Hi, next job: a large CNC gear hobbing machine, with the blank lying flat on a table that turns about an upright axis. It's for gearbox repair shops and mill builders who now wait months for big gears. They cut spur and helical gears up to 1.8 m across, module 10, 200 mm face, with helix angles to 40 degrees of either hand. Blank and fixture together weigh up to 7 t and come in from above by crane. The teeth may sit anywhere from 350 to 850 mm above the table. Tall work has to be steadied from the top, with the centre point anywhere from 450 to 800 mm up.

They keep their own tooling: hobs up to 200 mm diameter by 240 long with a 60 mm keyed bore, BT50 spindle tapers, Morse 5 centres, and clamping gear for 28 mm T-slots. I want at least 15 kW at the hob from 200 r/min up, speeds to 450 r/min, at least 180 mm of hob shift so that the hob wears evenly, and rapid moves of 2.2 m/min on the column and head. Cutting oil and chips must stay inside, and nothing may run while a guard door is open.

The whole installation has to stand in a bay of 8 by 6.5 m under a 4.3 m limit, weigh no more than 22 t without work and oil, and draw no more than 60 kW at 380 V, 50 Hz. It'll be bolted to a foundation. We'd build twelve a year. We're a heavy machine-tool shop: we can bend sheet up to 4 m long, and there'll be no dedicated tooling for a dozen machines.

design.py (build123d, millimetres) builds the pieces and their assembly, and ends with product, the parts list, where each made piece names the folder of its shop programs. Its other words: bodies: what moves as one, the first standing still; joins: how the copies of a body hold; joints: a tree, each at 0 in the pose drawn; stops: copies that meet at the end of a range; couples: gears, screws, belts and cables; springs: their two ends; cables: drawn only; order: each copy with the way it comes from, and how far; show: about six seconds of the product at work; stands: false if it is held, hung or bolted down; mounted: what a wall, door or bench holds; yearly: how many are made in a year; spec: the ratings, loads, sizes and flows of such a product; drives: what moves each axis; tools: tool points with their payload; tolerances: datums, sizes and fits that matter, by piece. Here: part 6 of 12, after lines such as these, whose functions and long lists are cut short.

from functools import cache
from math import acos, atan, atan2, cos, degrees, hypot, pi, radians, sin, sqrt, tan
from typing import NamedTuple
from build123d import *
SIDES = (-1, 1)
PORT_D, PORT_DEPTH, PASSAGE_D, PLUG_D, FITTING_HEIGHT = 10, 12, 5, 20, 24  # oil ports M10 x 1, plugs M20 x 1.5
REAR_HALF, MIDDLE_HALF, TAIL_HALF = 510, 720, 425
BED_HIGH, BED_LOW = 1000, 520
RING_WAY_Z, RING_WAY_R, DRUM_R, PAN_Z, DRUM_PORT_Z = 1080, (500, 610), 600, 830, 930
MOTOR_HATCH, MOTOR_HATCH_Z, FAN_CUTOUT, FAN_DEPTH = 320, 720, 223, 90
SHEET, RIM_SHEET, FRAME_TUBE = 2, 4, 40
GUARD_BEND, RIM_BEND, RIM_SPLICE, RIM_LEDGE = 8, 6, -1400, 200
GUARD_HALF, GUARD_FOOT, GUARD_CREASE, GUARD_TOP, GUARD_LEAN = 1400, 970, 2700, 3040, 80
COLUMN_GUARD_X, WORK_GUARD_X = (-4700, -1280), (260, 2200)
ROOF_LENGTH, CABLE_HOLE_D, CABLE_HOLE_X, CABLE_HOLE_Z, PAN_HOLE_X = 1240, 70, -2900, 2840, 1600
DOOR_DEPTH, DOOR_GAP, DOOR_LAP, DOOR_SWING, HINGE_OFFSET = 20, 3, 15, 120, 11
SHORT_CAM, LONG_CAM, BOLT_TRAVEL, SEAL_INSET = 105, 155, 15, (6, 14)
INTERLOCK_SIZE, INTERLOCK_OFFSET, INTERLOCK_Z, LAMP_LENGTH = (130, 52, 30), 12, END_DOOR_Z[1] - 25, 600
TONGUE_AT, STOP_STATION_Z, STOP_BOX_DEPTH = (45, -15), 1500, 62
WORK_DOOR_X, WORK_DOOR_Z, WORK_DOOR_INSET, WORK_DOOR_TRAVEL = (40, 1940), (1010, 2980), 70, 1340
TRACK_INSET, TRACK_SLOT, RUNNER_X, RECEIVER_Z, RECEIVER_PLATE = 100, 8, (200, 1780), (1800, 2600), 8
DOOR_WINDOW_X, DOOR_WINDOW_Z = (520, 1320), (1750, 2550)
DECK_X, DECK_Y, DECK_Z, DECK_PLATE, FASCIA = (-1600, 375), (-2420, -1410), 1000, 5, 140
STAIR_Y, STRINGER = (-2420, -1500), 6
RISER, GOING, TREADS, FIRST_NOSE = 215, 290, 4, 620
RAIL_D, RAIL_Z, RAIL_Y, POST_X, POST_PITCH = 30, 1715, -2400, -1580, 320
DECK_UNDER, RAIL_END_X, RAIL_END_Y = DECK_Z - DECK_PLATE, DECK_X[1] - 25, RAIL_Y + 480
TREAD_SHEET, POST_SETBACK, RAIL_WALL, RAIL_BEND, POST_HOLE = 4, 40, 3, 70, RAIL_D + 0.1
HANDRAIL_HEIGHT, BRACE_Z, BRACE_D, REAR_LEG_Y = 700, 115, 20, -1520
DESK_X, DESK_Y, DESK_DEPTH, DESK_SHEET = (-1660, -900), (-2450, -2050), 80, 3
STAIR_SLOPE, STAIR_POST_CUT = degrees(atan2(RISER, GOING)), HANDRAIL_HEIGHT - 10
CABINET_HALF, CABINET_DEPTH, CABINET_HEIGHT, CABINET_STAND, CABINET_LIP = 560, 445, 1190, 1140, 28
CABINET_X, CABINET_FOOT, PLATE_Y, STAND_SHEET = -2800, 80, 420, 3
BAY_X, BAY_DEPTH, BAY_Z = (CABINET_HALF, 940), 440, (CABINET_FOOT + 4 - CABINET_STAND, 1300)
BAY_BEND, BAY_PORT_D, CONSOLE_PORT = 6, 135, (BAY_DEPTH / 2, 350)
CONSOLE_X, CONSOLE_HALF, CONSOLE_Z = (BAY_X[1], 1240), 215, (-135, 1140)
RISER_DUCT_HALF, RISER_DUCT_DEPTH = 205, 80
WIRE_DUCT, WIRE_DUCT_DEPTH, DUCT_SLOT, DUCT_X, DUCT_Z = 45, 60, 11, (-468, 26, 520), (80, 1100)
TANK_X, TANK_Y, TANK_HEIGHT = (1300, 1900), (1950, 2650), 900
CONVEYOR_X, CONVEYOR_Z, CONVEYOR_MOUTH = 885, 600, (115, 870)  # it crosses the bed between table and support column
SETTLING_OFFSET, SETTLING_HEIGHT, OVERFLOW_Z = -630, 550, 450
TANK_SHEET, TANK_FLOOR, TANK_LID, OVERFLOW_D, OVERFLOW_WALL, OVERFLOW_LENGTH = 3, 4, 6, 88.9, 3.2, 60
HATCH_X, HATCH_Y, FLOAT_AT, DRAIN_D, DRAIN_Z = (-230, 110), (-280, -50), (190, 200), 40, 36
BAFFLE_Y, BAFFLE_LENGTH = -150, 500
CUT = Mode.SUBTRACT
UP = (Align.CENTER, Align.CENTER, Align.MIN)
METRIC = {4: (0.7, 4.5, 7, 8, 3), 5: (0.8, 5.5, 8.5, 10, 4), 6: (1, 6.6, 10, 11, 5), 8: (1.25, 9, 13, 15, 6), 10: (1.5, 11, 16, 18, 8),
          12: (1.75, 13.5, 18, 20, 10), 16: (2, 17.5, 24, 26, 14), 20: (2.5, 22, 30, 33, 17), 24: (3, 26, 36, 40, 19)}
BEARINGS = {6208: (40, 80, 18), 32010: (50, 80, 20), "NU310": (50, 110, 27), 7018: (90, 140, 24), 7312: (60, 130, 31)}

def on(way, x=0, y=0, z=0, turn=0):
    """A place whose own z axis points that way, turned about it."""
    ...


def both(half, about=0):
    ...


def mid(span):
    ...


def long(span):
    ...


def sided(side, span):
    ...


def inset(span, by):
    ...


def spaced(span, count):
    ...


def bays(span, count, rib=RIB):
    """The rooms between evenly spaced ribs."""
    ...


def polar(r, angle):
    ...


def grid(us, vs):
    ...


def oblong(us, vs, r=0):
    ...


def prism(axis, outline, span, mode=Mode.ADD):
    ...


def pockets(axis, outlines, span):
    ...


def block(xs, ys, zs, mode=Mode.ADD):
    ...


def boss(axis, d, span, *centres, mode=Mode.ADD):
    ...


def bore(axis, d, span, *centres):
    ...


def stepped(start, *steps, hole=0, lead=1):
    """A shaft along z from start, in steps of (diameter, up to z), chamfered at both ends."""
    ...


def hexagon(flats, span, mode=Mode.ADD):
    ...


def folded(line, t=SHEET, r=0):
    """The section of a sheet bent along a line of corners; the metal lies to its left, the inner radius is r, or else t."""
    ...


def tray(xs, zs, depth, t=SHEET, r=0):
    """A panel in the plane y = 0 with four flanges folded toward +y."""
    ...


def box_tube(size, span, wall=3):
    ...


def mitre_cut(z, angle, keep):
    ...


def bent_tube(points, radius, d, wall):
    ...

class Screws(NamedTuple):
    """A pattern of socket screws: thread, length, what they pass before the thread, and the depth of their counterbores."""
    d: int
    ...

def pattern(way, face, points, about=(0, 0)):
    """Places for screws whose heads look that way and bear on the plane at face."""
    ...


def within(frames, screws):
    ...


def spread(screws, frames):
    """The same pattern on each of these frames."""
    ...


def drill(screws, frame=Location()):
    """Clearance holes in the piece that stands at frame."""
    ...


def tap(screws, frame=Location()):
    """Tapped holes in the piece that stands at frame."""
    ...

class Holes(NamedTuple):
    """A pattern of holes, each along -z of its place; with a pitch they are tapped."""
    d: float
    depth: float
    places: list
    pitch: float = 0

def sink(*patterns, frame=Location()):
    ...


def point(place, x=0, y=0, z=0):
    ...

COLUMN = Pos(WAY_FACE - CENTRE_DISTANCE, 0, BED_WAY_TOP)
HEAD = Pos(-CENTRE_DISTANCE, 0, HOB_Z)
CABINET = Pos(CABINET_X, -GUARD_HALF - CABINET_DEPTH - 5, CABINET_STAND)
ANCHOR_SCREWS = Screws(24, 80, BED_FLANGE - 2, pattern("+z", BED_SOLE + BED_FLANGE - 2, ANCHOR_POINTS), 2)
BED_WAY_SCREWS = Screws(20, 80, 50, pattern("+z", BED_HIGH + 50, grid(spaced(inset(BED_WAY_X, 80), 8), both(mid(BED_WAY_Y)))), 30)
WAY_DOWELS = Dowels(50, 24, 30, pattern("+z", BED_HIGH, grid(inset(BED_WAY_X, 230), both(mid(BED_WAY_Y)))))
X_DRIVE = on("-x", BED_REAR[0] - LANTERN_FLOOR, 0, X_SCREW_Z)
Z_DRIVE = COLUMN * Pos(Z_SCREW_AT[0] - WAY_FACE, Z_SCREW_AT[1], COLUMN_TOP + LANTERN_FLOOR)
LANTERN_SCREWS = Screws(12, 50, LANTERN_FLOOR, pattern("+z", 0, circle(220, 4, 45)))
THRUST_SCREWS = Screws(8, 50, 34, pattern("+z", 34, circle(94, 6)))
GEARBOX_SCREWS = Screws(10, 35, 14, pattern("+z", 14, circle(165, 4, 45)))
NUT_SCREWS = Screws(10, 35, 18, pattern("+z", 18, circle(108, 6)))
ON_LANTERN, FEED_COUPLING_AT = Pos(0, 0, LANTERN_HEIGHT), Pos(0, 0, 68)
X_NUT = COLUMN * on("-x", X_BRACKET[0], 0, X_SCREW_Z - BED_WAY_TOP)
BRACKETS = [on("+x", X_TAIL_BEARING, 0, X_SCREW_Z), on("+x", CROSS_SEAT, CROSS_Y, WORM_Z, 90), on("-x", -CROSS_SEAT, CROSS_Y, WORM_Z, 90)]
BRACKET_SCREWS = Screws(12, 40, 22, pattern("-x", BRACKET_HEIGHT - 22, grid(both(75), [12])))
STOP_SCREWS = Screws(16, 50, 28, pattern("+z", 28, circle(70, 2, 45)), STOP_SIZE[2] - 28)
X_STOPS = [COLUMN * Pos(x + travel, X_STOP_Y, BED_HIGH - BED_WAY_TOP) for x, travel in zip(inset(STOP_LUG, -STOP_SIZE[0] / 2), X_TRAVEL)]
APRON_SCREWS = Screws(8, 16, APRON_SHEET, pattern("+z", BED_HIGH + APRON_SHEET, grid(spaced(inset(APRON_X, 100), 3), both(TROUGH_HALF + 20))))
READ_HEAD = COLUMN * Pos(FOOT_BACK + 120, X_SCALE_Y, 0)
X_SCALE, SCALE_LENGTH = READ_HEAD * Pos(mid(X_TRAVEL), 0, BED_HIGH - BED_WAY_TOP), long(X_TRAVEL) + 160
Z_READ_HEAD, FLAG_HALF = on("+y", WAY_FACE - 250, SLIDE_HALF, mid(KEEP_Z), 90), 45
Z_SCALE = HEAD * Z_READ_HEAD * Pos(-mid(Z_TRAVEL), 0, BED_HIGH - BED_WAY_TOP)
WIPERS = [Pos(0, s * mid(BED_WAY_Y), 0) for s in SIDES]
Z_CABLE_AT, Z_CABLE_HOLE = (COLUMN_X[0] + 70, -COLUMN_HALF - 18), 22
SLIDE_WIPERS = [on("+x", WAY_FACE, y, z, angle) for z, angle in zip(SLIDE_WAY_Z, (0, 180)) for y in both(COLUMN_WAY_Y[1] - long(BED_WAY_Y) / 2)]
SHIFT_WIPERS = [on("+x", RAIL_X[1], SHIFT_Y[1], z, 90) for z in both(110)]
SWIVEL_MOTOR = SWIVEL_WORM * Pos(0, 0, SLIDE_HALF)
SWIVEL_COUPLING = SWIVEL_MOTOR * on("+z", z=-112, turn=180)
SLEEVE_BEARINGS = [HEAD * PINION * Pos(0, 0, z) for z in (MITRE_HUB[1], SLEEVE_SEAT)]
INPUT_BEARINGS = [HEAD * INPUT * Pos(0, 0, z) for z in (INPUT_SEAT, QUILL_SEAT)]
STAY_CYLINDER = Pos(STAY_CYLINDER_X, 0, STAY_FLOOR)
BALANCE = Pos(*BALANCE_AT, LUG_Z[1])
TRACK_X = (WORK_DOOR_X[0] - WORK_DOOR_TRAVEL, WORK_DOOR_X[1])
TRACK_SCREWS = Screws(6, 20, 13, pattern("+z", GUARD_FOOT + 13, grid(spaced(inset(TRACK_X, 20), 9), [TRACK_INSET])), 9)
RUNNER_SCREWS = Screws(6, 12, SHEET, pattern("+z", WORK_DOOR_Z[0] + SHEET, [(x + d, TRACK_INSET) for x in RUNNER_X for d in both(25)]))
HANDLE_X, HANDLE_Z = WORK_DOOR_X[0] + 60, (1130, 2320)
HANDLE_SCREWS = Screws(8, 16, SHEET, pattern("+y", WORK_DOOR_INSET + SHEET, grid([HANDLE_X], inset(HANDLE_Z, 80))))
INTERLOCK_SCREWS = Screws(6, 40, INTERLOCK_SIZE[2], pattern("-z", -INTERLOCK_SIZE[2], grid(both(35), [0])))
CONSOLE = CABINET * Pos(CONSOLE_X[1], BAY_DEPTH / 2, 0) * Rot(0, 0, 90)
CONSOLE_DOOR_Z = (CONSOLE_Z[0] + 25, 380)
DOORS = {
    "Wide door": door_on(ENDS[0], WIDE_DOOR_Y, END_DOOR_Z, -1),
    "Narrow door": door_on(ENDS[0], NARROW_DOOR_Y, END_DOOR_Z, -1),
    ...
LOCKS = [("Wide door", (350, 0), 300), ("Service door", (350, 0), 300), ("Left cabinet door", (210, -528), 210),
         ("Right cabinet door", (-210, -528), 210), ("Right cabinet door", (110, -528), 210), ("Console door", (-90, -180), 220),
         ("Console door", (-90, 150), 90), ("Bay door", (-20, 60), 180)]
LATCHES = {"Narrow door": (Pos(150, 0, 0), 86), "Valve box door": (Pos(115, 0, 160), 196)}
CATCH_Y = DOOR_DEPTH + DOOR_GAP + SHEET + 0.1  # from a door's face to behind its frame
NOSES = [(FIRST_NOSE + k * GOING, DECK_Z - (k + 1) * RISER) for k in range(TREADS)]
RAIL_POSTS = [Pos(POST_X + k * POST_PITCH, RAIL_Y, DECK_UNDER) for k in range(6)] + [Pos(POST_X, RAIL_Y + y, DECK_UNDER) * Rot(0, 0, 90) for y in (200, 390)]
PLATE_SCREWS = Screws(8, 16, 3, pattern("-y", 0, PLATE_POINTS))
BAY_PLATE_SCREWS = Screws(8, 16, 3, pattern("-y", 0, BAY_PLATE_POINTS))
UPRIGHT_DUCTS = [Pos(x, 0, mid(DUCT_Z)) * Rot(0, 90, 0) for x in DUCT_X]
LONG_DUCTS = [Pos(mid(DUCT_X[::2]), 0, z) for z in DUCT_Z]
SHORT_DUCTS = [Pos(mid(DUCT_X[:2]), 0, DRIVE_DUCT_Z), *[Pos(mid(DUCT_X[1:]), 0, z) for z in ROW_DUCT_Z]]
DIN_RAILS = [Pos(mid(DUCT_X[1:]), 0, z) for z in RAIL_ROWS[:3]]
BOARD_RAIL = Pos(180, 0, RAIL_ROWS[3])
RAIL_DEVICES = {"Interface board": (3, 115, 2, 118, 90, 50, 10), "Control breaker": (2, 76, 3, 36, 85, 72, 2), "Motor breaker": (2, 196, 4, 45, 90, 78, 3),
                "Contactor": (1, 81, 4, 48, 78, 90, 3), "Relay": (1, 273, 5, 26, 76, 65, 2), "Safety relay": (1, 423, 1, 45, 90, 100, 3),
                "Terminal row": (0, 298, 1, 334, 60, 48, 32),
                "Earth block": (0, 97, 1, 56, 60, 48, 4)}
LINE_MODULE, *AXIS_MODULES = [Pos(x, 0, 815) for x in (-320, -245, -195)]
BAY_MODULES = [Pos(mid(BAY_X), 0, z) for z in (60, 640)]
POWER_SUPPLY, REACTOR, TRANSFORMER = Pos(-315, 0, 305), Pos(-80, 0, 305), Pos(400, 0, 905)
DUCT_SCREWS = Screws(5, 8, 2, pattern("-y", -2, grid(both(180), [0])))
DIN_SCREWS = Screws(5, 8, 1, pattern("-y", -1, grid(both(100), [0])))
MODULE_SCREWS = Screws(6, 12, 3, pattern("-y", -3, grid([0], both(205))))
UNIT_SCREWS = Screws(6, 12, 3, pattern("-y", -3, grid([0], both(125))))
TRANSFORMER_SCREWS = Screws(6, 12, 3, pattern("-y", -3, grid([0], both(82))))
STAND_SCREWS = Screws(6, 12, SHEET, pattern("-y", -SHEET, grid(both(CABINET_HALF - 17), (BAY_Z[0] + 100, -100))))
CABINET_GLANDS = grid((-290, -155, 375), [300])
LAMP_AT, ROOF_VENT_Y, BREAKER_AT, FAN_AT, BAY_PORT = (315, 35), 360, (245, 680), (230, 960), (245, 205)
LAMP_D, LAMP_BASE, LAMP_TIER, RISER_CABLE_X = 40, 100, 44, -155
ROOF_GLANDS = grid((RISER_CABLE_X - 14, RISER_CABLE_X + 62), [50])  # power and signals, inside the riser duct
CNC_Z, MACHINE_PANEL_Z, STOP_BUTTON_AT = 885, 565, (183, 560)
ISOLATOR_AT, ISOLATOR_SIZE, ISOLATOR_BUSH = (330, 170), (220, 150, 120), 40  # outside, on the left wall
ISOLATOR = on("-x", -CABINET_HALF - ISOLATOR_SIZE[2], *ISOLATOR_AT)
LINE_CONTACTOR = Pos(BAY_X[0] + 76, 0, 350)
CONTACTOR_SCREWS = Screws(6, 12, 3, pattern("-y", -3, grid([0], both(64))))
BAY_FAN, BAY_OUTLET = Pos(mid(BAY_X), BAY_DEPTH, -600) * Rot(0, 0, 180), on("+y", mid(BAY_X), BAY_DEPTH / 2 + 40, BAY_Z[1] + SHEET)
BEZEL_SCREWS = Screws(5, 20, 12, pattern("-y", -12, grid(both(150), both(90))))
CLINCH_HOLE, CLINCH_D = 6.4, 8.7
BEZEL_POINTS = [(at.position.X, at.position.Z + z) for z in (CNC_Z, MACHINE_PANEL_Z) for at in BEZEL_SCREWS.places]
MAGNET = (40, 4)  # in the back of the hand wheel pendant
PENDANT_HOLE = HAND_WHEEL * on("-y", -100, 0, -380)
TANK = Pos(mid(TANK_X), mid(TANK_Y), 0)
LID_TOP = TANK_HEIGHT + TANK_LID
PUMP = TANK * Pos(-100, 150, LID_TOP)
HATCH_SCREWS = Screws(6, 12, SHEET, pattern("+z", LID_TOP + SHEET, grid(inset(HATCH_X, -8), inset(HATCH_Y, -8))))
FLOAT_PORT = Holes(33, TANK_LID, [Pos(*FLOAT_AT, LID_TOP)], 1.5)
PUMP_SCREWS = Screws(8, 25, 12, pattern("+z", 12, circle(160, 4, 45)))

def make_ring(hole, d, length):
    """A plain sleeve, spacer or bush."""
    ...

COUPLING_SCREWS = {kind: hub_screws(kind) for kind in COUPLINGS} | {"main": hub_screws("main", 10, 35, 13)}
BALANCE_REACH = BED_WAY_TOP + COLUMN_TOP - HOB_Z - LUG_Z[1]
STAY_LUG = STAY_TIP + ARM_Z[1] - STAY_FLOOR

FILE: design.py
@cache
def make_jamb():
    corner = GUARD_BEND + SHEET
    with BuildPart() as p:
        prism("x", [(0, GUARD_FOOT, corner), (55, GUARD_FOOT), (55, GUARD_CREASE), (GUARD_LEAN + 55, GUARD_TOP), (GUARD_LEAN, GUARD_TOP, corner),
                    (0, GUARD_CREASE)], (0, SHEET))
    return p.part


def make_work_door():
    """Sheet on a frame of tubes; its top lip is folded to the guide's width."""
    y, (low, high) = WORK_DOOR_INSET, WORK_DOOR_Z
    lean = y + (high - GUARD_CREASE) * GUARD_LEAN / (GUARD_TOP - GUARD_CREASE)
    with BuildPart() as p:
        prism("x", folded([(195, high + 52), (175, high + 52), (175, high), (lean, high), (y, GUARD_CREASE), (y, low), (y + 60, low)], r=GUARD_BEND), WORK_DOOR_X)
        prism("y", oblong(DOOR_WINDOW_X, DOOR_WINDOW_Z, 50), (y, y + SHEET), CUT)
        drill(RUNNER_SCREWS)
        drill(HANDLE_SCREWS)
    return p.part


def make_door_window():
    with BuildPart() as p:
        prism("y", oblong(inset(DOOR_WINDOW_X, -30), inset(DOOR_WINDOW_Z, -30), 60), (WORK_DOOR_INSET + SHEET, WORK_DOOR_INSET + SHEET + 8))
    return p.part


def make_door_guide():
    top = GUARD_TOP - SHEET
    with BuildPart() as p:
        prism("x", folded([(198, top - 28), (198, top), (172, top), (172, top - 28)]), inset(WORK_GUARD_X, 20))
    return p.part


@cache
def make_door_receiver():
    """A fork with a flared mouth on the post behind the jamb; it holds the shut door's leading stile both ways."""
    post, outer, inner = SHEET + FRAME_TUBE - WORK_DOOR_INSET, -1, SHEET + FRAME_TUBE + 1
    with BuildPart() as p:
        prism("z", [(-80, post), (16, post), (16, -13, 3), (38, -13), (38, outer - 6), (20, outer), (-8, outer, 5), (-8, inner, 5), (30, inner), (50, inner + 10),
                    (50, inner + 32, 8), (-30, inner + 32, 20), (-80, 25, 20)], (0, RECEIVER_PLATE))
    return p.part


def make_door_track():
    with BuildPart() as p:
        prism("x", [(TRACK_INSET + y, GUARD_FOOT + z) for y, z in ((-8, 0), (8, 0), (8, 14), (12, 14), (12, 22), (-12, 22), (-12, 14), (-8, 14))], TRACK_X)
        for x in (RUNNER_X[0] - WORK_DOOR_TRAVEL - 60, RUNNER_X[1] + 60):
            block(both(10, x), both(12, TRACK_INSET), (GUARD_FOOT + 22, GUARD_FOOT + 36))
        # Slotted holes take up the scatter of the long rim
        for width, depth in ((METRIC[TRACK_SCREWS.d][1], -TRACK_SCREWS.grip), (METRIC[TRACK_SCREWS.d][3], TRACK_SCREWS.sunk)):
            with BuildSketch(*TRACK_SCREWS.places):
                SlotCenterToCenter(TRACK_SLOT, width)
            extrude(amount=depth, mode=CUT)
    return p.part


@cache
def make_door_runner():
    with BuildPart() as p:
        block(both(50), both(24), (5, WORK_DOOR_Z[0] - GUARD_FOOT))
        prism("x", [(-8.1, 0), (8.1, 0), (8.1, 13.9), (12.1, 13.9), (12.1, 22), (-12.1, 22), (-12.1, 13.9), (-8.1, 13.9)], both(50), CUT)
        tap(RUNNER_SCREWS, Pos(RUNNER_X[0], TRACK_INSET, GUARD_FOOT))
    return p.part


def make_door_handle():
    with BuildPart() as p:
        boss("z", 30, HANDLE_Z, (HANDLE_X, 15))
        fillet(p.edges().filter_by(GeomType.CIRCLE), 10)
        boss("y", 22, (15, WORK_DOOR_INSET), *grid([HANDLE_X], inset(HANDLE_Z, 80)))
        tap(HANDLE_SCREWS)
    return p.part


@cache
def make_door_switch():
    """A guard lock: a sprung bolt holds the tongue in the slot until the drives stand still and the solenoid draws it."""
    length, width, height = INTERLOCK_SIZE
    ys = both(width / 2, INTERLOCK_OFFSET)
    with BuildPart() as p:
        prism("z", oblong(both(length / 2), ys, 3), (-height, 0))
        block((TONGUE_AT[0] - 16, length / 2), (INTERLOCK_OFFSET, ys[1]), both(2.5, TONGUE_AT[1]), CUT)
        drill(INTERLOCK_SCREWS)
    return p.part


@cache
def make_switch_actuator():
    """A steel tongue, with the eye for the lock's bolt, on a weld plate."""
    with BuildPart() as p:
        prism("y", oblong(both(20), both(12), 3), (-3, 0))
        prism("z", [(-12, -3), (-12, -26, 4), (12, -26, 4), (12, -3)], both(1.5))
        bore("z", 8, both(1.5), (0, -18))
    return p.part


@cache
def make_stop_box():
    with BuildPart() as p:
        prism("z", oblong(both(44), both(34), 6), (-STOP_BOX_DEPTH, 0))
        bore("z", 22, (-STOP_BOX_DEPTH, -4))
        drill(INTERLOCK_SCREWS._replace(sunk=STOP_BOX_DEPTH))
    return p.part


def door_leaf(name):
    door = DOORS[name]
    tray(both(door.width / 2), both(door.height / 2), DOOR_DEPTH, r=door.bend)
    if name in LATCHES:
        with Locations(LATCHES[name][0]):
            Box(LATCH_BODY[0], 2 * SHEET, LATCH_BODY[1], mode=CUT)
    else:
        bore("y", 22.3, (0, SHEET), *[at for owner, at, _ in LOCKS if owner == name])


@cache
def make_door_seal(name, lapped=False):
    """A frame of foam in the door's tray, as it lies on the shut door; it is open along a lap strip."""
    door, ys = DOORS[name], (SHEET, DOOR_DEPTH + DOOR_GAP + 1)
    with BuildPart() as p:
        for margin, mode in zip(SEAL_INSET, (Mode.ADD, CUT)):
            prism("y", oblong(both(door.width / 2 - margin), both(door.height / 2 - margin), 16 - margin), ys, mode)
        if lapped:
            block((-door.width / 2, 0), ys, both(door.height / 2 - CABINET_LIP), CUT)
    return p.part


SLIT_X, SLIT_Z = (120, 300), (-540, 330)  # window of the wide door
LATCH_BODY, BOLT_Y = (90, 70), (CATCH_Y, CATCH_Y + 6)


def make_wide_door():
    with BuildPart() as p:
        door_leaf("Wide door")
        prism("y", oblong(SLIT_X, SLIT_Z, 20), (0, SHEET), CUT)
    return p.part


def make_slit_window():
    with BuildPart() as p:
        prism("y", oblong(inset(SLIT_X, -20), inset(SLIT_Z, -20), 30), (SHEET, SHEET + 6))
    return p.part


def make_narrow_door():
    with BuildPart() as p:
        door_leaf("Narrow door")
    return p.part


def make_service_door():
    with BuildPart() as p:
        door_leaf("Service door")
    return p.part


def make_valve_box_door():
    with BuildPart() as p:
        door_leaf("Valve box door")
    return p.part


@cache
def make_paddle_latch():
    xs = both(LATCH_BODY[0] / 2)
    with BuildPart() as p:
        prism("y", oblong(both(58), both(45), 8), (-8, 0))
        block(xs, (0, 18), both(LATCH_BODY[1] / 2))
        prism("y", oblong((-38, 10), both(28), 6), (-8, 10), CUT)
        block(xs, (18, BOLT_Y[1] + 3), both(14))
        block(xs, inset(BOLT_Y, -0.1), both(8.1), CUT)
    return p.part


def make_latch_bolt(name):
    tail, tip = -LATCH_BODY[0] / 2, LATCHES[name][1]
    with BuildPart() as p:
        prism("z", [(tail, BOLT_Y[0]), (tip, BOLT_Y[0]), (tip, BOLT_Y[0] + 1), (tip - 5, BOLT_Y[1]), (tail, BOLT_Y[1])], both(8))
    return p.part


def sector(start, end, r=25):
    return [(0, 0), *[polar(r, a) for a in spaced((start, end), 5)]]


LOCK_NECK, LOCK_HEAD = 17, 8


def quarter_turn_seat(top):
    """A spindle's bore, and the room in which its lug turns 90 degrees clockwise."""
    bore("z", 12, (-LOCK_NECK, top))
    prism("z", sector(-105, 15, 9.8), (-LOCK_NECK, 3 - LOCK_NECK), CUT)


def quarter_turn_spindle(*head):
    stepped(-CATCH_Y, (16, -LOCK_NECK - 0.1), *head, lead=0.3)
    prism("z", sector(-15, 15, 9), (-LOCK_NECK - 0.1, 2.9 - LOCK_NECK))


@cache
def make_door_lock():
    with BuildPart() as p:
        stepped(-LOCK_NECK, (22, 0), (30, LOCK_HEAD))
        quarter_turn_seat(LOCK_HEAD)
        bore("z", 18, (2, LOCK_HEAD))
    return p.part


@cache
def make_lock_cam(reach):
    """Square for the key, spindle, and the cam with its lead-ins."""
    with BuildPart() as p:
        quarter_turn_spindle((11.9, 2))
        block(both(4), both(4), (2, LOCK_HEAD))
        prism("x", [(y, -CATCH_Y - z) for y, z in ((-10, 4), (10, 4), (10, 2), (4, 0), (-4, 0), (-10, 2))], (-10, reach))
    return p.part


@cache
def make_earth_stud():
    with BuildPart() as p:
        stepped(0, (28, 3), (6, 16), lead=0.3)
        hexagon(10, (3, 10))
    return p.part


@cache
def make_hinge_post():
    """The frame half of a weld-on hinge, with its pin and the lug that limits the swing."""
    with BuildPart() as p:
        boss("z", 20, (-50, 16))
        prism("z", sector(0, 270), (0, 16), CUT)
        stepped(-1, (8, 50.1), (14, 53), lead=0.5)
        block(both(4), (0, DOOR_DEPTH + 1), (-50, -1))
        block((-6, HINGE_OFFSET + SEAL_INSET[0]), (DOOR_DEPTH + 0.5, DOOR_DEPTH + DOOR_GAP), both(50))
    return p.part


@cache
def make_hinge_leaf():
    with BuildPart() as p:
        boss("z", 20, (0, 50))
        block((5, HINGE_OFFSET), (0, 17), (18, 50))
        prism("z", sector(-90, DOOR_SWING), (0, 16.2), CUT)
        bore("z", 8.1, (0, 50))
    return p.part


# ---------------------------------------------------------------- platform and stair


def make_deck():
    with BuildPart() as p:
        block(DECK_X, DECK_Y, (DECK_UNDER, DECK_Z))
        bore("z", POST_HOLE, (DECK_UNDER, DECK_Z), *[point(post)[:2] for post in RAIL_POSTS], (RAIL_END_X, RAIL_Y), (POST_X, RAIL_END_Y))
    return p.part


@cache
def make_stringer():
    """Fascia of the deck and side of the stair in one plate."""
    top, slope = DECK_UNDER, RISER / GOING
    toe, heel = NOSES[-1][0], 1190
    with BuildPart() as p:
        prism("y", [(DECK_X[0], top), (DECK_X[0], DECK_Z - FASCIA), (heel - (DECK_Z - FASCIA) / slope, DECK_Z - FASCIA, 30), (heel, 0), (toe, 0), (toe, 170),
                    (toe - (top - 170) / slope, top)], (0, STRINGER))
    return p.part


@cache
def make_deck_bearer():
    with BuildPart() as p:
        prism("y", folded([(20, 0), (-20, 0), (-20, 2 * DECK_PLATE - FASCIA), (20, 2 * DECK_PLATE - FASCIA)], TREAD_SHEET), STAIR_Y)
    return p.part


@cache
def make_tread():
    with BuildPart() as p:
        prism("y", folded([(0, -40), (0, 0), (-GOING, 0), (-GOING, -40)], TREAD_SHEET), STAIR_Y)
        bore("z", POST_HOLE, (-TREAD_SHEET, 0), (-POST_SETBACK, RAIL_Y))
    return p.part


def rail_tube(length):
    boss("z", RAIL_D, (0, length))
    bore("z", RAIL_D - 2 * RAIL_WALL, (0, length))


@cache
def make_platform_leg():
    with BuildPart() as p:
        rail_tube(DECK_Z + DECK_PLATE - FASCIA)
    return p.part


@cache
def make_rail_post():
    with BuildPart() as p:
        rail_tube(RAIL_Z - DECK_UNDER - 8)
        bore("x", RAIL_D, both(RAIL_D), (0, RAIL_Z - DECK_UNDER))
    return p.part


@cache
def make_stair_post():
    with BuildPart() as p:
        rail_tube(HANDRAIL_HEIGHT + 20)
        mitre_cut(STAIR_POST_CUT, STAIR_SLOPE, Keep.BOTTOM)
        with Locations(Pos(0, 0, HANDRAIL_HEIGHT) * Rot(0, 90 + STAIR_SLOPE, 0)):
            Cylinder(RAIL_D / 2, 4 * RAIL_D, mode=CUT)
    return p.part


STAIR_FEET = [(x - POST_SETBACK, RAIL_Y, z - TREAD_SHEET) for x, z in NOSES]
FRONT_RAIL = [(POST_X - 25, RAIL_Y, RAIL_Z), (RAIL_END_X, RAIL_Y, RAIL_Z), (RAIL_END_X, RAIL_Y, DECK_UNDER)]
END_RAIL = [(POST_X, RAIL_Y + RAIL_D / 2, RAIL_Z), (POST_X, RAIL_END_Y, RAIL_Z), (POST_X, RAIL_END_Y, DECK_UNDER)]
HANDRAIL = [point(Pos(STAIR_FEET[0]), -0.6 * GOING, 0, HANDRAIL_HEIGHT + 0.6 * RISER), point(Pos(STAIR_FEET[-1]), z=HANDRAIL_HEIGHT), STAIR_FEET[-1]]
TUBE_ENDS = [*[Plane(rail[0], z_dir=Vector(rail[0]) - Vector(rail[1])).location for rail in (FRONT_RAIL, HANDRAIL)], *[on("-z", *foot) for foot in STAIR_FEET]]


def make_front_rail():
    with BuildPart() as p:
        bent_tube(FRONT_RAIL, RAIL_BEND, RAIL_D, RAIL_WALL)
    return p.part


def make_end_rail():
    with BuildPart() as p:
        bent_tube(END_RAIL, RAIL_BEND, RAIL_D, RAIL_WALL)
    return p.part


def make_handrail():
    with BuildPart() as p:
        bent_tube(HANDRAIL, RAIL_BEND, RAIL_D, RAIL_WALL)
    return p.part


@cache
def brace(length):
    """A rod between two legs whose axes are that far apart."""
    with BuildPart() as p:
        boss("z", BRACE_D, (RAIL_D / 2, length - RAIL_D / 2))
    return p.part


def make_cross_brace():
    return brace(REAR_LEG_Y - RAIL_Y)


def make_long_brace():
    return brace(3 * POST_PITCH)


def make_short_brace():
    return brace(2 * POST_PITCH)


def make_stair_brace():
    return brace(1150)


def make_desk():
    with BuildPart() as p:
        tray(both(long(DESK_X) / 2), both(long(DESK_Y) / 2), DESK_DEPTH, DESK_SHEET)
    return p.part


def make_desk_shelf():
    with BuildPart() as p:
        tray(both(170), both(140), 170)
    return p.part


# ---------------------------------------------------------------- cabinet and console


def cabinet_wrap(zs, t=SHEET):
    half, lip = CABINET_HALF, CABINET_LIP
    prism("z", folded([(half - lip, 0), (half, 0), (half, CABINET_DEPTH), (-half, CABINET_DEPTH), (-half, 0), (lip - half, 0)], t), zs)


def make_cabinet_shell():
    with BuildPart() as p:
        cabinet_wrap((SHEET, CABINET_HEIGHT - SHEET))
        block((-CABINET_HALF, SHEET - CABINET_HALF), both(70, FAN_AT[0]), both(70, FAN_AT[1]), CUT)
        bore("x", BAY_PORT_D, (CABINET_HALF - SHEET, CABINET_HALF), BAY_PORT)
        bore("x", ISOLATOR_BUSH + 0.5, (-CABINET_HALF, SHEET - CABINET_HALF), ISOLATOR_AT)
        drill(ISOLATOR_SCREWS)
        drill(BREAKER_SCREWS)
    return p.part


def cabinet_plate(z, way):
    """Floor or roof, with the lip that the doors shut on."""
    prism("z", oblong(both(CABINET_HALF), (8, CABINET_DEPTH), 4), (z, z + way * SHEET))
    prism("x", folded([(0, z + way * CABINET_LIP), (0, z), (8, z)][::way]), both(CABINET_HALF - CABINET_LIP - 0.5))


def make_cabinet_floor():
    with BuildPart() as p:
        cabinet_plate(0, 1)
        bore("z", 40.5, (0, SHEET), *CABINET_GLANDS)
    return p.part


def make_cabinet_roof():
    zs = (CABINET_HEIGHT - SHEET, CABINET_HEIGHT)
    with BuildPart() as p:
        cabinet_plate(CABINET_HEIGHT, -1)
        bore("z", 22.3, zs, LAMP_AT)
        block(both(130), both(50, ROOF_VENT_Y), zs, CUT)
        bore("z", 40.5, zs, *ROOF_GLANDS)
    return p.part


def make_left_cabinet_door():
    with BuildPart() as p:
        door_leaf("Left cabinet door")
    return p.part


def make_right_cabinet_door():
    with BuildPart() as p:
        door_leaf("Right cabinet door")
    return p.part

def make_lap_strip():
    """An angle in the right door's meeting edge, on which the left door's seal lies."""
    x, y = 2 * SHEET - DOORS["Right cabinet door"].width / 2, DOOR_DEPTH + DOOR_GAP + SHEET
    with BuildPart() as p:
        prism("z", folded([(x, 3 * SHEET), (x, y), (x - 26, y)]), both(CABINET_HEIGHT / 2 - CABINET_LIP - 2))
    return p.part


def make_bay_shell():
    """The tall bay beside the cabinet takes the drives of hob spindle and table."""
    left, right = BAY_X
    with BuildPart() as p:
        prism("z", folded([(right - CABINET_LIP, 0), (right, 0), (right, BAY_DEPTH), (left, BAY_DEPTH), (left, BAY_DEPTH - CABINET_LIP)], r=BAY_BEND), BAY_Z)
        bore("x", CABLE_HOLE_D, (right - SHEET, right), CONSOLE_PORT)
        with Locations(BAY_FAN):
            Box(FAN_CUTOUT, 4 * SHEET, FAN_CUTOUT, mode=CUT)
    return p.part


def make_bay_side():
    """The bay's wall toward the cabinet; it is butt welded to the shell."""
    left = BAY_X[0]
    with BuildPart() as p:
        prism("z", folded([(left, BAY_DEPTH - CABINET_LIP), (left, 0), (left + CABINET_LIP, 0)], r=BAY_BEND), BAY_Z)
        bore("x", BAY_PORT_D, (left, left + SHEET), BAY_PORT, BREAKER_AT)
    return p.part


def make_bay_roof():
    with BuildPart() as p:
        prism("z", oblong(BAY_X, (-DOOR_DEPTH, BAY_DEPTH), BAY_BEND + SHEET), (BAY_Z[1], BAY_Z[1] + SHEET))
        with Locations(BAY_OUTLET):
            Box(FAN_CUTOUT, 4 * SHEET, FAN_CUTOUT, mode=CUT)
    return p.part


DOOR_VENT_AT = (-45, 1145)


def make_bay_door():
    with BuildPart() as p:
        door_leaf("Bay door")
        block(both(60, DOOR_VENT_AT[0]), (0, SHEET), both(15, DOOR_VENT_AT[1]), CUT)
    return p.part


def make_roof_vent():
    with BuildPart() as p:
        block(both(130), both(50), (-12, 0))
        prism("z", oblong(both(150), both(70), 10), (0, 170))
        block(both(127), both(47), (-12, 160), CUT)
        pockets("x", [oblong(both(45), zs) for zs in bays((50, 150), 5, 8)], both(150))
    return p.part


@cache
def make_louvre(width, height, depth):
    """A filter grille, or with depth a filter fan, clipped into a rectangular hole."""
    with BuildPart() as p:
        prism("y", oblong(both(width / 2 + 10), both(height / 2 + 10), 5), (-6, 0))
        block(both(width / 2), (0, depth), both(height / 2))
        pockets("y", [oblong(both(width / 2 - 5), zs) for zs in bays(both(height / 2 - 4), height // 15, 6)], (-6, -2))
    return p.part


def make_cabinet_stand():
    with BuildPart() as p:
        cabinet_wrap((BAY_Z[0], 0), STAND_SHEET)
        prism("y", oblong(both(450), (-900, -400), 30), (CABINET_DEPTH - STAND_SHEET, CABINET_DEPTH), CUT)
        tap(STAND_SCREWS)
    return p.part


LUBRICATOR_SCREWS = Screws(8, 16, 4, pattern("+z", BAY_Z[0] + 4, grid(both(170), [220])))


def make_stand_floor():
    with BuildPart() as p:
        prism("z", oblong((-CABINET_HALF, BAY_X[1]), (0, CABINET_DEPTH), 4), (CABINET_FOOT - CABINET_STAND, BAY_Z[0]))
        tap(LUBRICATOR_SCREWS)
    return p.part


def make_stand_panel():
    with BuildPart() as p:
        prism("y", oblong(both(CABINET_HALF - 4), (BAY_Z[0], -2), 3), (-SHEET, 0))
        drill(STAND_SCREWS)
    return p.part


@cache
def make_cabinet_foot():
    with BuildPart() as p:
        box_tube(80, (0, CABINET_FOOT), 4)
    return p.part


def make_lubrication_unit():
    z = BAY_Z[0]
    with BuildPart() as p:
        block(both(190), (120, 320), (z, z + 4))
        prism("z", oblong(both(145), (120, 320), 20), (z, z + 330))
        boss("z", 120, (z + 330, z + 540), (-60, 230))
        block(both(40, 50), (140, 200), (z + 330, z + 640))
        boss("y", 75, (120, 140), (50, z + 595))
        drill(LUBRICATOR_SCREWS)
    return p.part


RISER_FRONT = [(10, CABINET_HEIGHT), (10, CABINET_HEIGHT + 170), (150, CABINET_HEIGHT + 630)]
RISER_BACK = [(y + RISER_DUCT_DEPTH, z) for y, z in RISER_FRONT]
RISER_LEAN = atan2(*[b - a for a, b in zip(*RISER_FRONT[1:])])
# The cables leave the duct above their hole in the guard, so that oil on them runs away from the cabinet
RISER_HOLE = Pos(CABLE_HOLE_X - CABINET_X, *RISER_BACK[2]) * Rot(-90 - degrees(RISER_LEAN), 0, 0) * Pos(0, 80, SHEET)
GLANDS = [CABINET * at for at in pattern("-z", 0, CABINET_GLANDS) + pattern("+z", CABINET_HEIGHT, ROOF_GLANDS)]


def make_riser_front():
    """The flat duct that takes the cables from the cabinet's roof up to the guard."""
    y, z = RISER_FRONT[-1]
    with BuildPart() as p:
        prism("x", folded([(y + RISER_DUCT_DEPTH + SHEET, z), *RISER_FRONT[::-1]]), both(RISER_DUCT_HALF))
    return p.part


def make_riser_back():
    foot, knee, (y, z) = RISER_BACK
    with BuildPart() as p:
        prism("x", folded([(y - SHEET * tan(RISER_LEAN), z - SHEET), knee, foot]), both(RISER_DUCT_HALF))
        with Locations(RISER_HOLE):
            Cylinder(CABLE_HOLE_D / 2, 10 * SHEET, mode=CUT)
    return p.part


@cache
def make_riser_side():
    with BuildPart() as p:
        prism("x", [*RISER_FRONT, *[(y + RISER_DUCT_DEPTH + SHEET, z) for y, z in RISER_FRONT[::-1]]], (0, SHEET))
    return p.part


def make_stack_lamp():
    with BuildPart() as p:
        stepped(-15, (22, 0), (LAMP_D, 12), (22, 55), (LAMP_D, LAMP_BASE))
    return p.part


@cache
def make_light_module():
    with BuildPart() as p:
        stepped(0, (LAMP_D, LAMP_TIER))
    return p.part


def make_plate_spacer():
    return make_ring(PLATE_SCREWS.d, 40, CABINET_DEPTH - SHEET - PLATE_Y - PLATE_SCREWS.grip)


PLATE_TAPS = [spread(DUCT_SCREWS, UPRIGHT_DUCTS + LONG_DUCTS + SHORT_DUCTS), spread(DIN_SCREWS, [*DIN_RAILS, BOARD_RAIL]),
              spread(MODULE_SCREWS, [LINE_MODULE, *AXIS_MODULES]),
              spread(UNIT_SCREWS, [POWER_SUPPLY, REACTOR]), spread(TRANSFORMER_SCREWS, [TRANSFORMER])]


def make_mounting_plate():
    with BuildPart() as p:
        prism("y", oblong(inset(DUCT_X[::2], -26), inset(DUCT_Z, -26), 5), (0, 3))
        drill(PLATE_SCREWS)
        for screws in PLATE_TAPS:
            tap(screws)
    return p.part


def make_bay_plate():
    with BuildPart() as p:
        prism("y", oblong(inset(BAY_X, 40), (-270, 970), 5), (0, 3))
        drill(BAY_PLATE_SCREWS)
        tap(spread(MODULE_SCREWS, BAY_MODULES))
        tap(spread(CONTACTOR_SCREWS, [LINE_CONTACTOR]))
    return p.part


def slots(length, pitch=25):
    count = int(length / pitch) - 1
    return spaced(both((count - 1) * pitch / 2), count)


@cache
def make_wire_duct(length):
    with BuildPart() as p:
        block(both(length / 2), (-WIRE_DUCT_DEPTH, 0), both(WIRE_DUCT / 2))
        block(both(length / 2), (-WIRE_DUCT_DEPTH, -2), both(WIRE_DUCT / 2 - 2), CUT)
        with Locations(*[(x, -35, 0) for x in slots(length)]):
            Box(DUCT_SLOT, 40, WIRE_DUCT, mode=CUT)
        drill(DUCT_SCREWS)
    return p.part


@cache
def make_duct_lid(length):
    with BuildPart() as p:
        block(both(length / 2), (-WIRE_DUCT_DEPTH - 2, 4 - WIRE_DUCT_DEPTH), both(WIRE_DUCT / 2 + 1.5))
        block(both(length / 2), (-WIRE_DUCT_DEPTH, 0), both(WIRE_DUCT / 2), CUT)
    return p.part


@cache
def make_din_rail(length):
    """DIN rail 35 x 7.5."""
    half = [(0, 13.5), (-6.5, 13.5), (-6.5, 17.5), (-7.5, 17.5), (-7.5, 12.5), (-1, 12.5)]
    with BuildPart() as p:
        prism("x", [*half, *[(y, -z) for y, z in half[::-1]]], both(length / 2))
        drill(DIN_SCREWS)
    return p.part


@cache
def make_rail_device(name):
    """A breaker, contactor, relay, board or terminal row that clips on a DIN rail."""
    width, height, depth, poles = RAIL_DEVICES[name][3:]
    with BuildPart() as p:
        half = [(-3, height / 2), (-0.7 * depth, height / 2), (-0.7 * depth, 0.28 * height), (-depth, 0.28 * height)]
        prism("x", [*half, *[(y, -z) for y, z in half[::-1]]], both(width / 2))
        # Seat of the rail, with a barbed arm at each edge
        edge = [(-7.5, 16.5), (-22, 16.5), (-22, 17.5), (-6.5, 17.5), (-6.5, 16.9), (-5.5, 16.9), (-3, 17.8)]
        pockets("x", [[*edge, *[(y, -z) for y, z in edge[::-1]]], *[oblong((-22, -3), sided(s, (19, 20.5))) for s in SIDES]], both(width / 2))
        centres = [mid(xs) for xs in bays(both(width / 2), poles, 0)]
        bore("y", 6, (-depth, 5 - 0.7 * depth), *grid(centres, both(0.39 * height)))
        with Locations(*[(x, -depth, 0) for x in centres]):
            Box(0.6 * width / poles, 10, 0.15 * height)
    return p.part


@cache
def make_drive_module(width):
    xs = both(width / 2 - 0.5)
    with BuildPart() as p:
        block(xs, (-3, 0), both(215))
        prism("x", [(-3, -190), (-230, -190), (-230, 100), (-238, 100), (-238, 190, 10), (-3, 190)], xs)
        block(inset(xs, 6), (-255, -230), (-185, -135))
        pockets("y", [oblong(port, both(7, z)) for port in bays(inset(xs, 6), width // 25, 6) for z in (130, 160)], (-238, -230))
        drill(MODULE_SCREWS)
    return p.part


def make_power_supply():
    with BuildPart() as p:
        block(both(25), (-3, 0), both(133))
        block(both(50), (-55, 0), both(115))
        bore("y", 44, (-55, -52), (-22, 62))
        pockets("y", [oblong(both(2, x), (-85, -62)) for x in spaced(both(33), 7)], (-55, -52))
        drill(UNIT_SCREWS)
    return p.part


def make_line_reactor():
    with BuildPart() as p:
        block(both(42), (-3, 0), both(133))
        block(both(24), (-140, 0), both(114))
        for z in (-72, 0, 72):
            prism("y", oblong(both(42), both(32, z), 14), (-115, -25))
        drill(UNIT_SCREWS)
    return p.part


def make_control_transformer():
    with BuildPart() as p:
        block(both(65), (-3, 0), both(90))
        block(both(85), (-120, 0), both(50))
        prism("x", oblong((-150, -10), both(70), 25), both(40))
        drill(TRANSFORMER_SCREWS)
    return p.part


def make_line_contactor():
    """The safety relay drops it, and with it the supply of all drives."""
    with BuildPart() as p:
        block(both(20), (-3, 0), both(72))
        prism("x", [(0, -55), (-110, -55), (-110, -30), (-140, -30), (-140, 30), (-110, 30), (-110, 55), (0, 55)], both(35))
        bore("y", 10, (-110, -102), *grid(spaced(both(23), 3), both(43)))
        drill(CONTACTOR_SCREWS)
    return p.part


BREAKER_SCREWS = Screws(5, 20, SHEET, pattern("+x", CABINET_HALF, grid([BREAKER_AT[0]], both(30, BREAKER_AT[1]))))
BREAKER_X, BREAKER_HALF = (CABINET_HALF - SHEET - 76, CABINET_HALF - SHEET), 43


def make_main_breaker():
    (y, z), toggle = BREAKER_AT, mid(BREAKER_X) + 14
    with BuildPart() as p:
        prism("y", oblong(BREAKER_X, both(BREAKER_HALF, z), 3), both(40, y))
        block(both(10, toggle), (y - 40, y - 36), both(28, z), CUT)
        block(both(6, toggle), (y - 56, y - 36), (z + 4, z + 18))
        tap(BREAKER_SCREWS)
    return p.part


ISOLATOR_SCREWS = Screws(5, 20, SHEET, pattern("+x", SHEET - CABINET_HALF, grid(both(45), both(45)), ISOLATOR_AT))


def make_main_isolator():
    """In a case of its own, with the supply's gland below and a bush into the cabinet, which is dead when it is off."""
    height, width, depth = ISOLATOR_SIZE
    with BuildPart() as p:
        prism("z", oblong(both(height / 2), both(width / 2), 10), (-depth, 0))
        boss("z", ISOLATOR_BUSH, (-depth - 8, -depth))
        bore("z", ISOLATOR_BUSH - 8, (-depth - 8, 20 - depth))
        boss("x", 46, (-height / 2 - 28, -height / 2), (0, -depth / 2))
        quarter_turn_seat(0)
        bore("z", 20, (-CATCH_Y - 1, -LOCK_NECK))
        tap(ISOLATOR_SCREWS, ISOLATOR)
    return p.part


def make_isolator_handle():
    """With a hole for a padlock."""
    with BuildPart() as p:
        quarter_turn_spindle((11.9, 0.1), (44, 6))
        prism("z", oblong(both(9), both(28), 6), (6, 25))
        bore("x", 8, both(9), (15, 16))
    return p.part


@cache
def make_clinch_nut():
    with BuildPart() as p:
        boss("z", CLINCH_HOLE, (-0.9, 0))
        boss("z", CLINCH_D, (0, 2))
        bore("z", 5, (-0.9, 2))
    return p.part


def make_console_shell():
    """Its own y runs from the operator's face to the bay's side."""
    half, depth = CONSOLE_HALF, long(CONSOLE_X)
    with BuildPart() as p:
        prism("z", folded([(-half, depth), (-half, 0), (half, 0), (half, depth)]), CONSOLE_Z)
        pockets("y", [oblong(both(142), both(177, CNC_Z)), oblong(both(142), both(102, MACHINE_PANEL_Z)),
                      oblong(both(half - 35), inset(CONSOLE_DOOR_Z, DOOR_LAP), 10)], (0, SHEET))
        bore("y", 22.3, (0, SHEET), STOP_BUTTON_AT)  # 22 hole
        bore("y", CLINCH_HOLE, (0, SHEET), *BEZEL_POINTS)
        sink(Holes(Z_CABLE_HOLE, SHEET, [PENDANT_HOLE]), frame=CONSOLE)
    return p.part


@cache
def make_console_end():
    with BuildPart() as p:
        prism("z", oblong(both(CONSOLE_HALF), (0, long(CONSOLE_X)), 4), (0, SHEET))
    return p.part


def make_console_door():
    with BuildPart() as p:
        door_leaf("Console door")
    return p.part


def make_cnc_unit():
    with BuildPart() as p:
        prism("y", oblong(both(155), both(190), 8), (-12, 0))
        block(both(142), (0, 90), both(177))
        block(both(108), (-12, -9), (5, 168), CUT)
        with Locations(on("-y", 0, -12, -95)), GridLocations(27, 27, 9, 5):
            Box(20, 20, 2, align=UP)
        drill(BEZEL_SCREWS)
    return p.part


def make_machine_panel():
    with BuildPart() as p:
        prism("y", oblong(both(155), both(115), 8), (-12, 0))
        block(both(142), (0, 50), both(102))
        with Locations(on("-y", -40, -12, 0)), GridLocations(27, 30, 7, 6):
            Box(20, 20, 2, align=UP)
        boss("y", 40, (-32, -12), (105, 50), (105, -50))
        drill(BEZEL_SCREWS)
    return p.part


def make_hand_wheel():
    with BuildPart() as p:
        prism("y", oblong(both(38), both(80), 14), (-40, 0))
        boss("y", 60, (-58, -40), (0, -30))
        boss("y", 18, (-52, -40), (-18, 45), (18, 45))
        boss("z", 16, (80, 88), (0, -20))
        boss("z", 30, (88, 98), (0, -20))  # its emergency stop
        bore("y", MAGNET[0] + 0.1, (-MAGNET[1], 0))
    return p.part


def make_pendant_magnet():
    with BuildPart() as p:
        stepped(0, MAGNET, lead=0.2)
    return p.part


# ---------------------------------------------------------------- coolant and hydraulics


def tank_corner(height, side, end):
    """One side and one end of a tank, bent from one sheet."""
    x, y = side * long(TANK_X) / 2, end * long(TANK_Y) / 2
    prism("z", folded([(x, end * TANK_SHEET - y), (x, y), (-x, y)][::side * end], TANK_SHEET), (TANK_FLOOR, height))


def tank_wall(height, side):
    """The front, and the side with the overflow."""
    with BuildPart() as p:
        tank_corner(height, side, -1)
        bore("x", OVERFLOW_D + 0.1, both(long(TANK_X)), (0, OVERFLOW_Z))
    return p.part


def tank_back(height, side):
    """The back with the drain, and the other side."""
    with BuildPart() as p:
        tank_corner(height, side, 1)
        bore("y", DRAIN_D - 10, both(long(TANK_Y)), (0, DRAIN_Z))
    return p.part


def make_tank_wall():
    return tank_wall(TANK_HEIGHT, -1)


def make_tank_back():
    return tank_back(TANK_HEIGHT, 1)


def make_settling_tank_wall():
    return tank_wall(SETTLING_HEIGHT, 1)


def make_settling_tank_back():
    return tank_back(SETTLING_HEIGHT, -1)


@cache
def make_tank_floor():
    with BuildPart() as p:
        prism("z", oblong(both(long(TANK_X) / 2 + 6), both(long(TANK_Y) / 2 + 6), 10), (0, TANK_FLOOR))
    return p.part


def make_tank_lid():
    zs = (TANK_HEIGHT, LID_TOP)
    with BuildPart() as p:
        prism("z", oblong(both(long(TANK_X) / 2 + 6), both(long(TANK_Y) / 2 + 6), 10), zs)
        bore("z", 132, zs, point(TANK.inverse() * PUMP)[:2])
        prism("z", oblong(HATCH_X, HATCH_Y, 30), zs, CUT)
        tap(PUMP_SCREWS, PUMP.inverse() * TANK)
        tap(HATCH_SCREWS)
        sink(FLOAT_PORT)
    return p.part


def make_tank_hatch():
    with BuildPart() as p:
        prism("z", oblong(inset(HATCH_X, -20), inset(HATCH_Y, -20), 10), (LID_TOP, LID_TOP + SHEET))
        drill(HATCH_SCREWS)
    return p.part


def make_tank_baffle():
    """Sends the conveyor's oil the long way round to the overflow, so that the fines settle."""
    wall = long(TANK_X) / 2 - TANK_SHEET
    with BuildPart() as p:
        block((wall - BAFFLE_LENGTH, wall), (BAFFLE_Y, BAFFLE_Y + TANK_SHEET), (TANK_FLOOR, OVERFLOW_Z + 50))
    return p.part


@cache
def make_overflow_pipe():
    """Joins the two tanks; a second one stands in the end pan round the workstay's hoses."""
    with BuildPart() as p:
        boss("z", OVERFLOW_D, (0, OVERFLOW_LENGTH))
        bore("z", OVERFLOW_D - 2 * OVERFLOW_WALL, (0, OVERFLOW_LENGTH))
    return p.part


DRAIN_LENGTH = 25


def make_drain_socket():
    return make_ring(PLUG_D, DRAIN_D, DRAIN_LENGTH)


def make_float_switch():
    with BuildPart() as p:
        stepped(-640, (12, -620), (28, -580), (12, -12), (FLOAT_PORT.d, 0), (46, 30))
    return p.part


def make_coolant_pump():
    with BuildPart() as p:
        stepped(-780, (128, -660), (70, 0), (180, 12), (110, 80), (140, 320))
        boss("y", 40, (-100, 0), (0, 45))
        block(both(40), (60, 110), (180, 270))
        drill(PUMP_SCREWS)
    return p.part


def make_chip_conveyor():
    """Magnets run under its sealed slide plate; the oil drains off to the settling tank."""
    tail, top = -CONVEYOR_MOUTH[1] - 35, PAN_Z - RIM_SHEET - 2
    with BuildPart() as p:
        prism("x", [(tail, CONVEYOR_Z), (2150, CONVEYOR_Z, 150), (2900, 1150, 60), (3100, 1150), (3100, 1350, 60), (2830, 1350, 100), (2100, top, 100),
                    (tail, top)], both(150))
        block(both(135), (tail + 15, 2050), (660, top), CUT)
        block((-115, -35), both(25, 50 - TAIL_HALF), (BED_LOW, CONVEYOR_Z))
        for y in (1100, 1880):
            block(both(25), both(25, y), (0, CONVEYOR_Z))
            block(both(150), both(40, y), (0, 10))
        bore("z", 70, (CONVEYOR_Z, 660), (0, 2010))
        boss("x", 150, (-420, -150), (2980, 1250))
    return p.part


def make_hydraulic_unit():
    with BuildPart() as p:
        prism("z", oblong(both(300), both(250), 20), (80, 520))
        for x in both(250):
            block(both(30, x), both(250), (0, 80))
        stepped(520, (250, 540), (150, 620), (200, 930))
        block((140, 270), both(180), (520, 640))
        boss("x", 45, (110, 300), *grid(spaced(both(130), 4), [662]))
        boss("z", 90, (520, 700), (-220, -160))
        boss("z", 170, (520, 1000), (-200, 150))
    return p.part


def make_oil_cooler():
    with BuildPart() as p:
        prism("z", oblong(both(250), both(230), 20), (0, 950))
        pockets("x", [oblong(both(180), zs) for zs in bays((350, 850), 10, 20)], (-250, -244))
        bore("z", 360, (940, 950))
    return p.part


# ---------------------------------------------------------------- assembly


def fixed(screws, *frames):
    return f"Screw M{screws.d}x{screws.length}", within(frames or [Location()], screws)


def bearing(use, number, *places):
    return {f"{use} {ring}": (f"Bearing {number} {ring}", places) for ring in ("inner", "outer")}


# A standard part is one piece, wherever it is used. Each use: its piece, and its places in the machine
USES = {
    "X thrust bearing outer": ("Feed thrust bearing outer", [X_DRIVE]),
    "Z thrust bearing outer": ("Feed thrust bearing outer", [Z_DRIVE]),
    "X thrust bearing inner": ("Feed thrust bearing inner", [X_DRIVE]),
    "Z thrust bearing inner": ("Feed thrust bearing inner", [Z_DRIVE]),
    "X motor": ("Feed motor", [X_DRIVE * ON_LANTERN]),
    "Swivel motor": ("Feed motor", [HEAD * SWIVEL_MOTOR]),
    "X motor shaft": ("Feed motor shaft", [X_DRIVE * ON_LANTERN]),
    "Swivel motor shaft": ("Feed motor shaft", [HEAD * SWIVEL_MOTOR]),
    "X lock nut": ("Feed lock nut", [X_DRIVE * Pos(0, 0, THRUST_SCREWS.grip)]),
    "Z lock nut": ("Feed lock nut", [Z_DRIVE * Pos(0, 0, THRUST_SCREWS.grip)]),
    "Input nut": ("Feed lock nut", [INPUT_BEARINGS[1] * Pos(0, 0, BEARINGS[32010][2])]),
    "Sleeve nut": ("Feed lock nut", [SLEEVE_BEARINGS[1] * Pos(0, 0, BEARINGS[32010][2])]),
    "X coupling": ("Feed coupling", [X_DRIVE * FEED_COUPLING_AT]),
    "Z coupling": ("Feed coupling", [Z_DRIVE * FEED_COUPLING_AT]),
    "Swivel coupling": ("Feed coupling", [HEAD * SWIVEL_COUPLING]),
    "X scale": ("Linear scale", [X_SCALE]),
    "Z scale": ("Linear scale", [Z_SCALE]),
    "X read head": ("Read head", [READ_HEAD]),
    "Z read head": ("Read head", [HEAD * Z_READ_HEAD]),
    "Column wiper": ("Way wiper", [COLUMN * at for at in WIPERS]),
    "Shift wiper": ("Way wiper", [HEAD * at for at in SHIFT_WIPERS]),
    "Slide wiper": ("Way wiper", [HEAD * at for at in SLIDE_WIPERS]),
    "Balance nut": ("Rod nut", [HEAD * BALANCE * Pos(0, 0, BALANCE_REACH)]),
    "Workstay nut": ("Rod nut", [STAY_CYLINDER * Pos(0, 0, STAY_LUG)]),
    "Anchor screw": fixed(ANCHOR_SCREWS),
    "Bed way screw": fixed(BED_WAY_SCREWS),
    "Way dowel": ("Dowel 16x50", WAY_DOWELS.pins),
    "Apron screw": fixed(APRON_SCREWS),
    "Stop screw": fixed(STOP_SCREWS, *X_STOPS),
    "Bracket screw": fixed(BRACKET_SCREWS, *BRACKETS),
    "X tail circlip": ("Shaft circlip", [BRACKETS[0] * Pos(0, 0, BEARINGS[6208][2])]),
    "Bracket circlip": ("Bore circlip", [at * on("-z") for at in BRACKETS]),
    "X lantern screw": fixed(LANTERN_SCREWS, X_DRIVE),
    "X thrust screw": fixed(THRUST_SCREWS, X_DRIVE),
    "X motor screw": fixed(GEARBOX_SCREWS, X_DRIVE * ON_LANTERN),
    "X coupling screw": fixed(COUPLING_SCREWS["feed"], X_DRIVE * FEED_COUPLING_AT),
    "X nut screw": fixed(NUT_SCREWS, X_NUT),
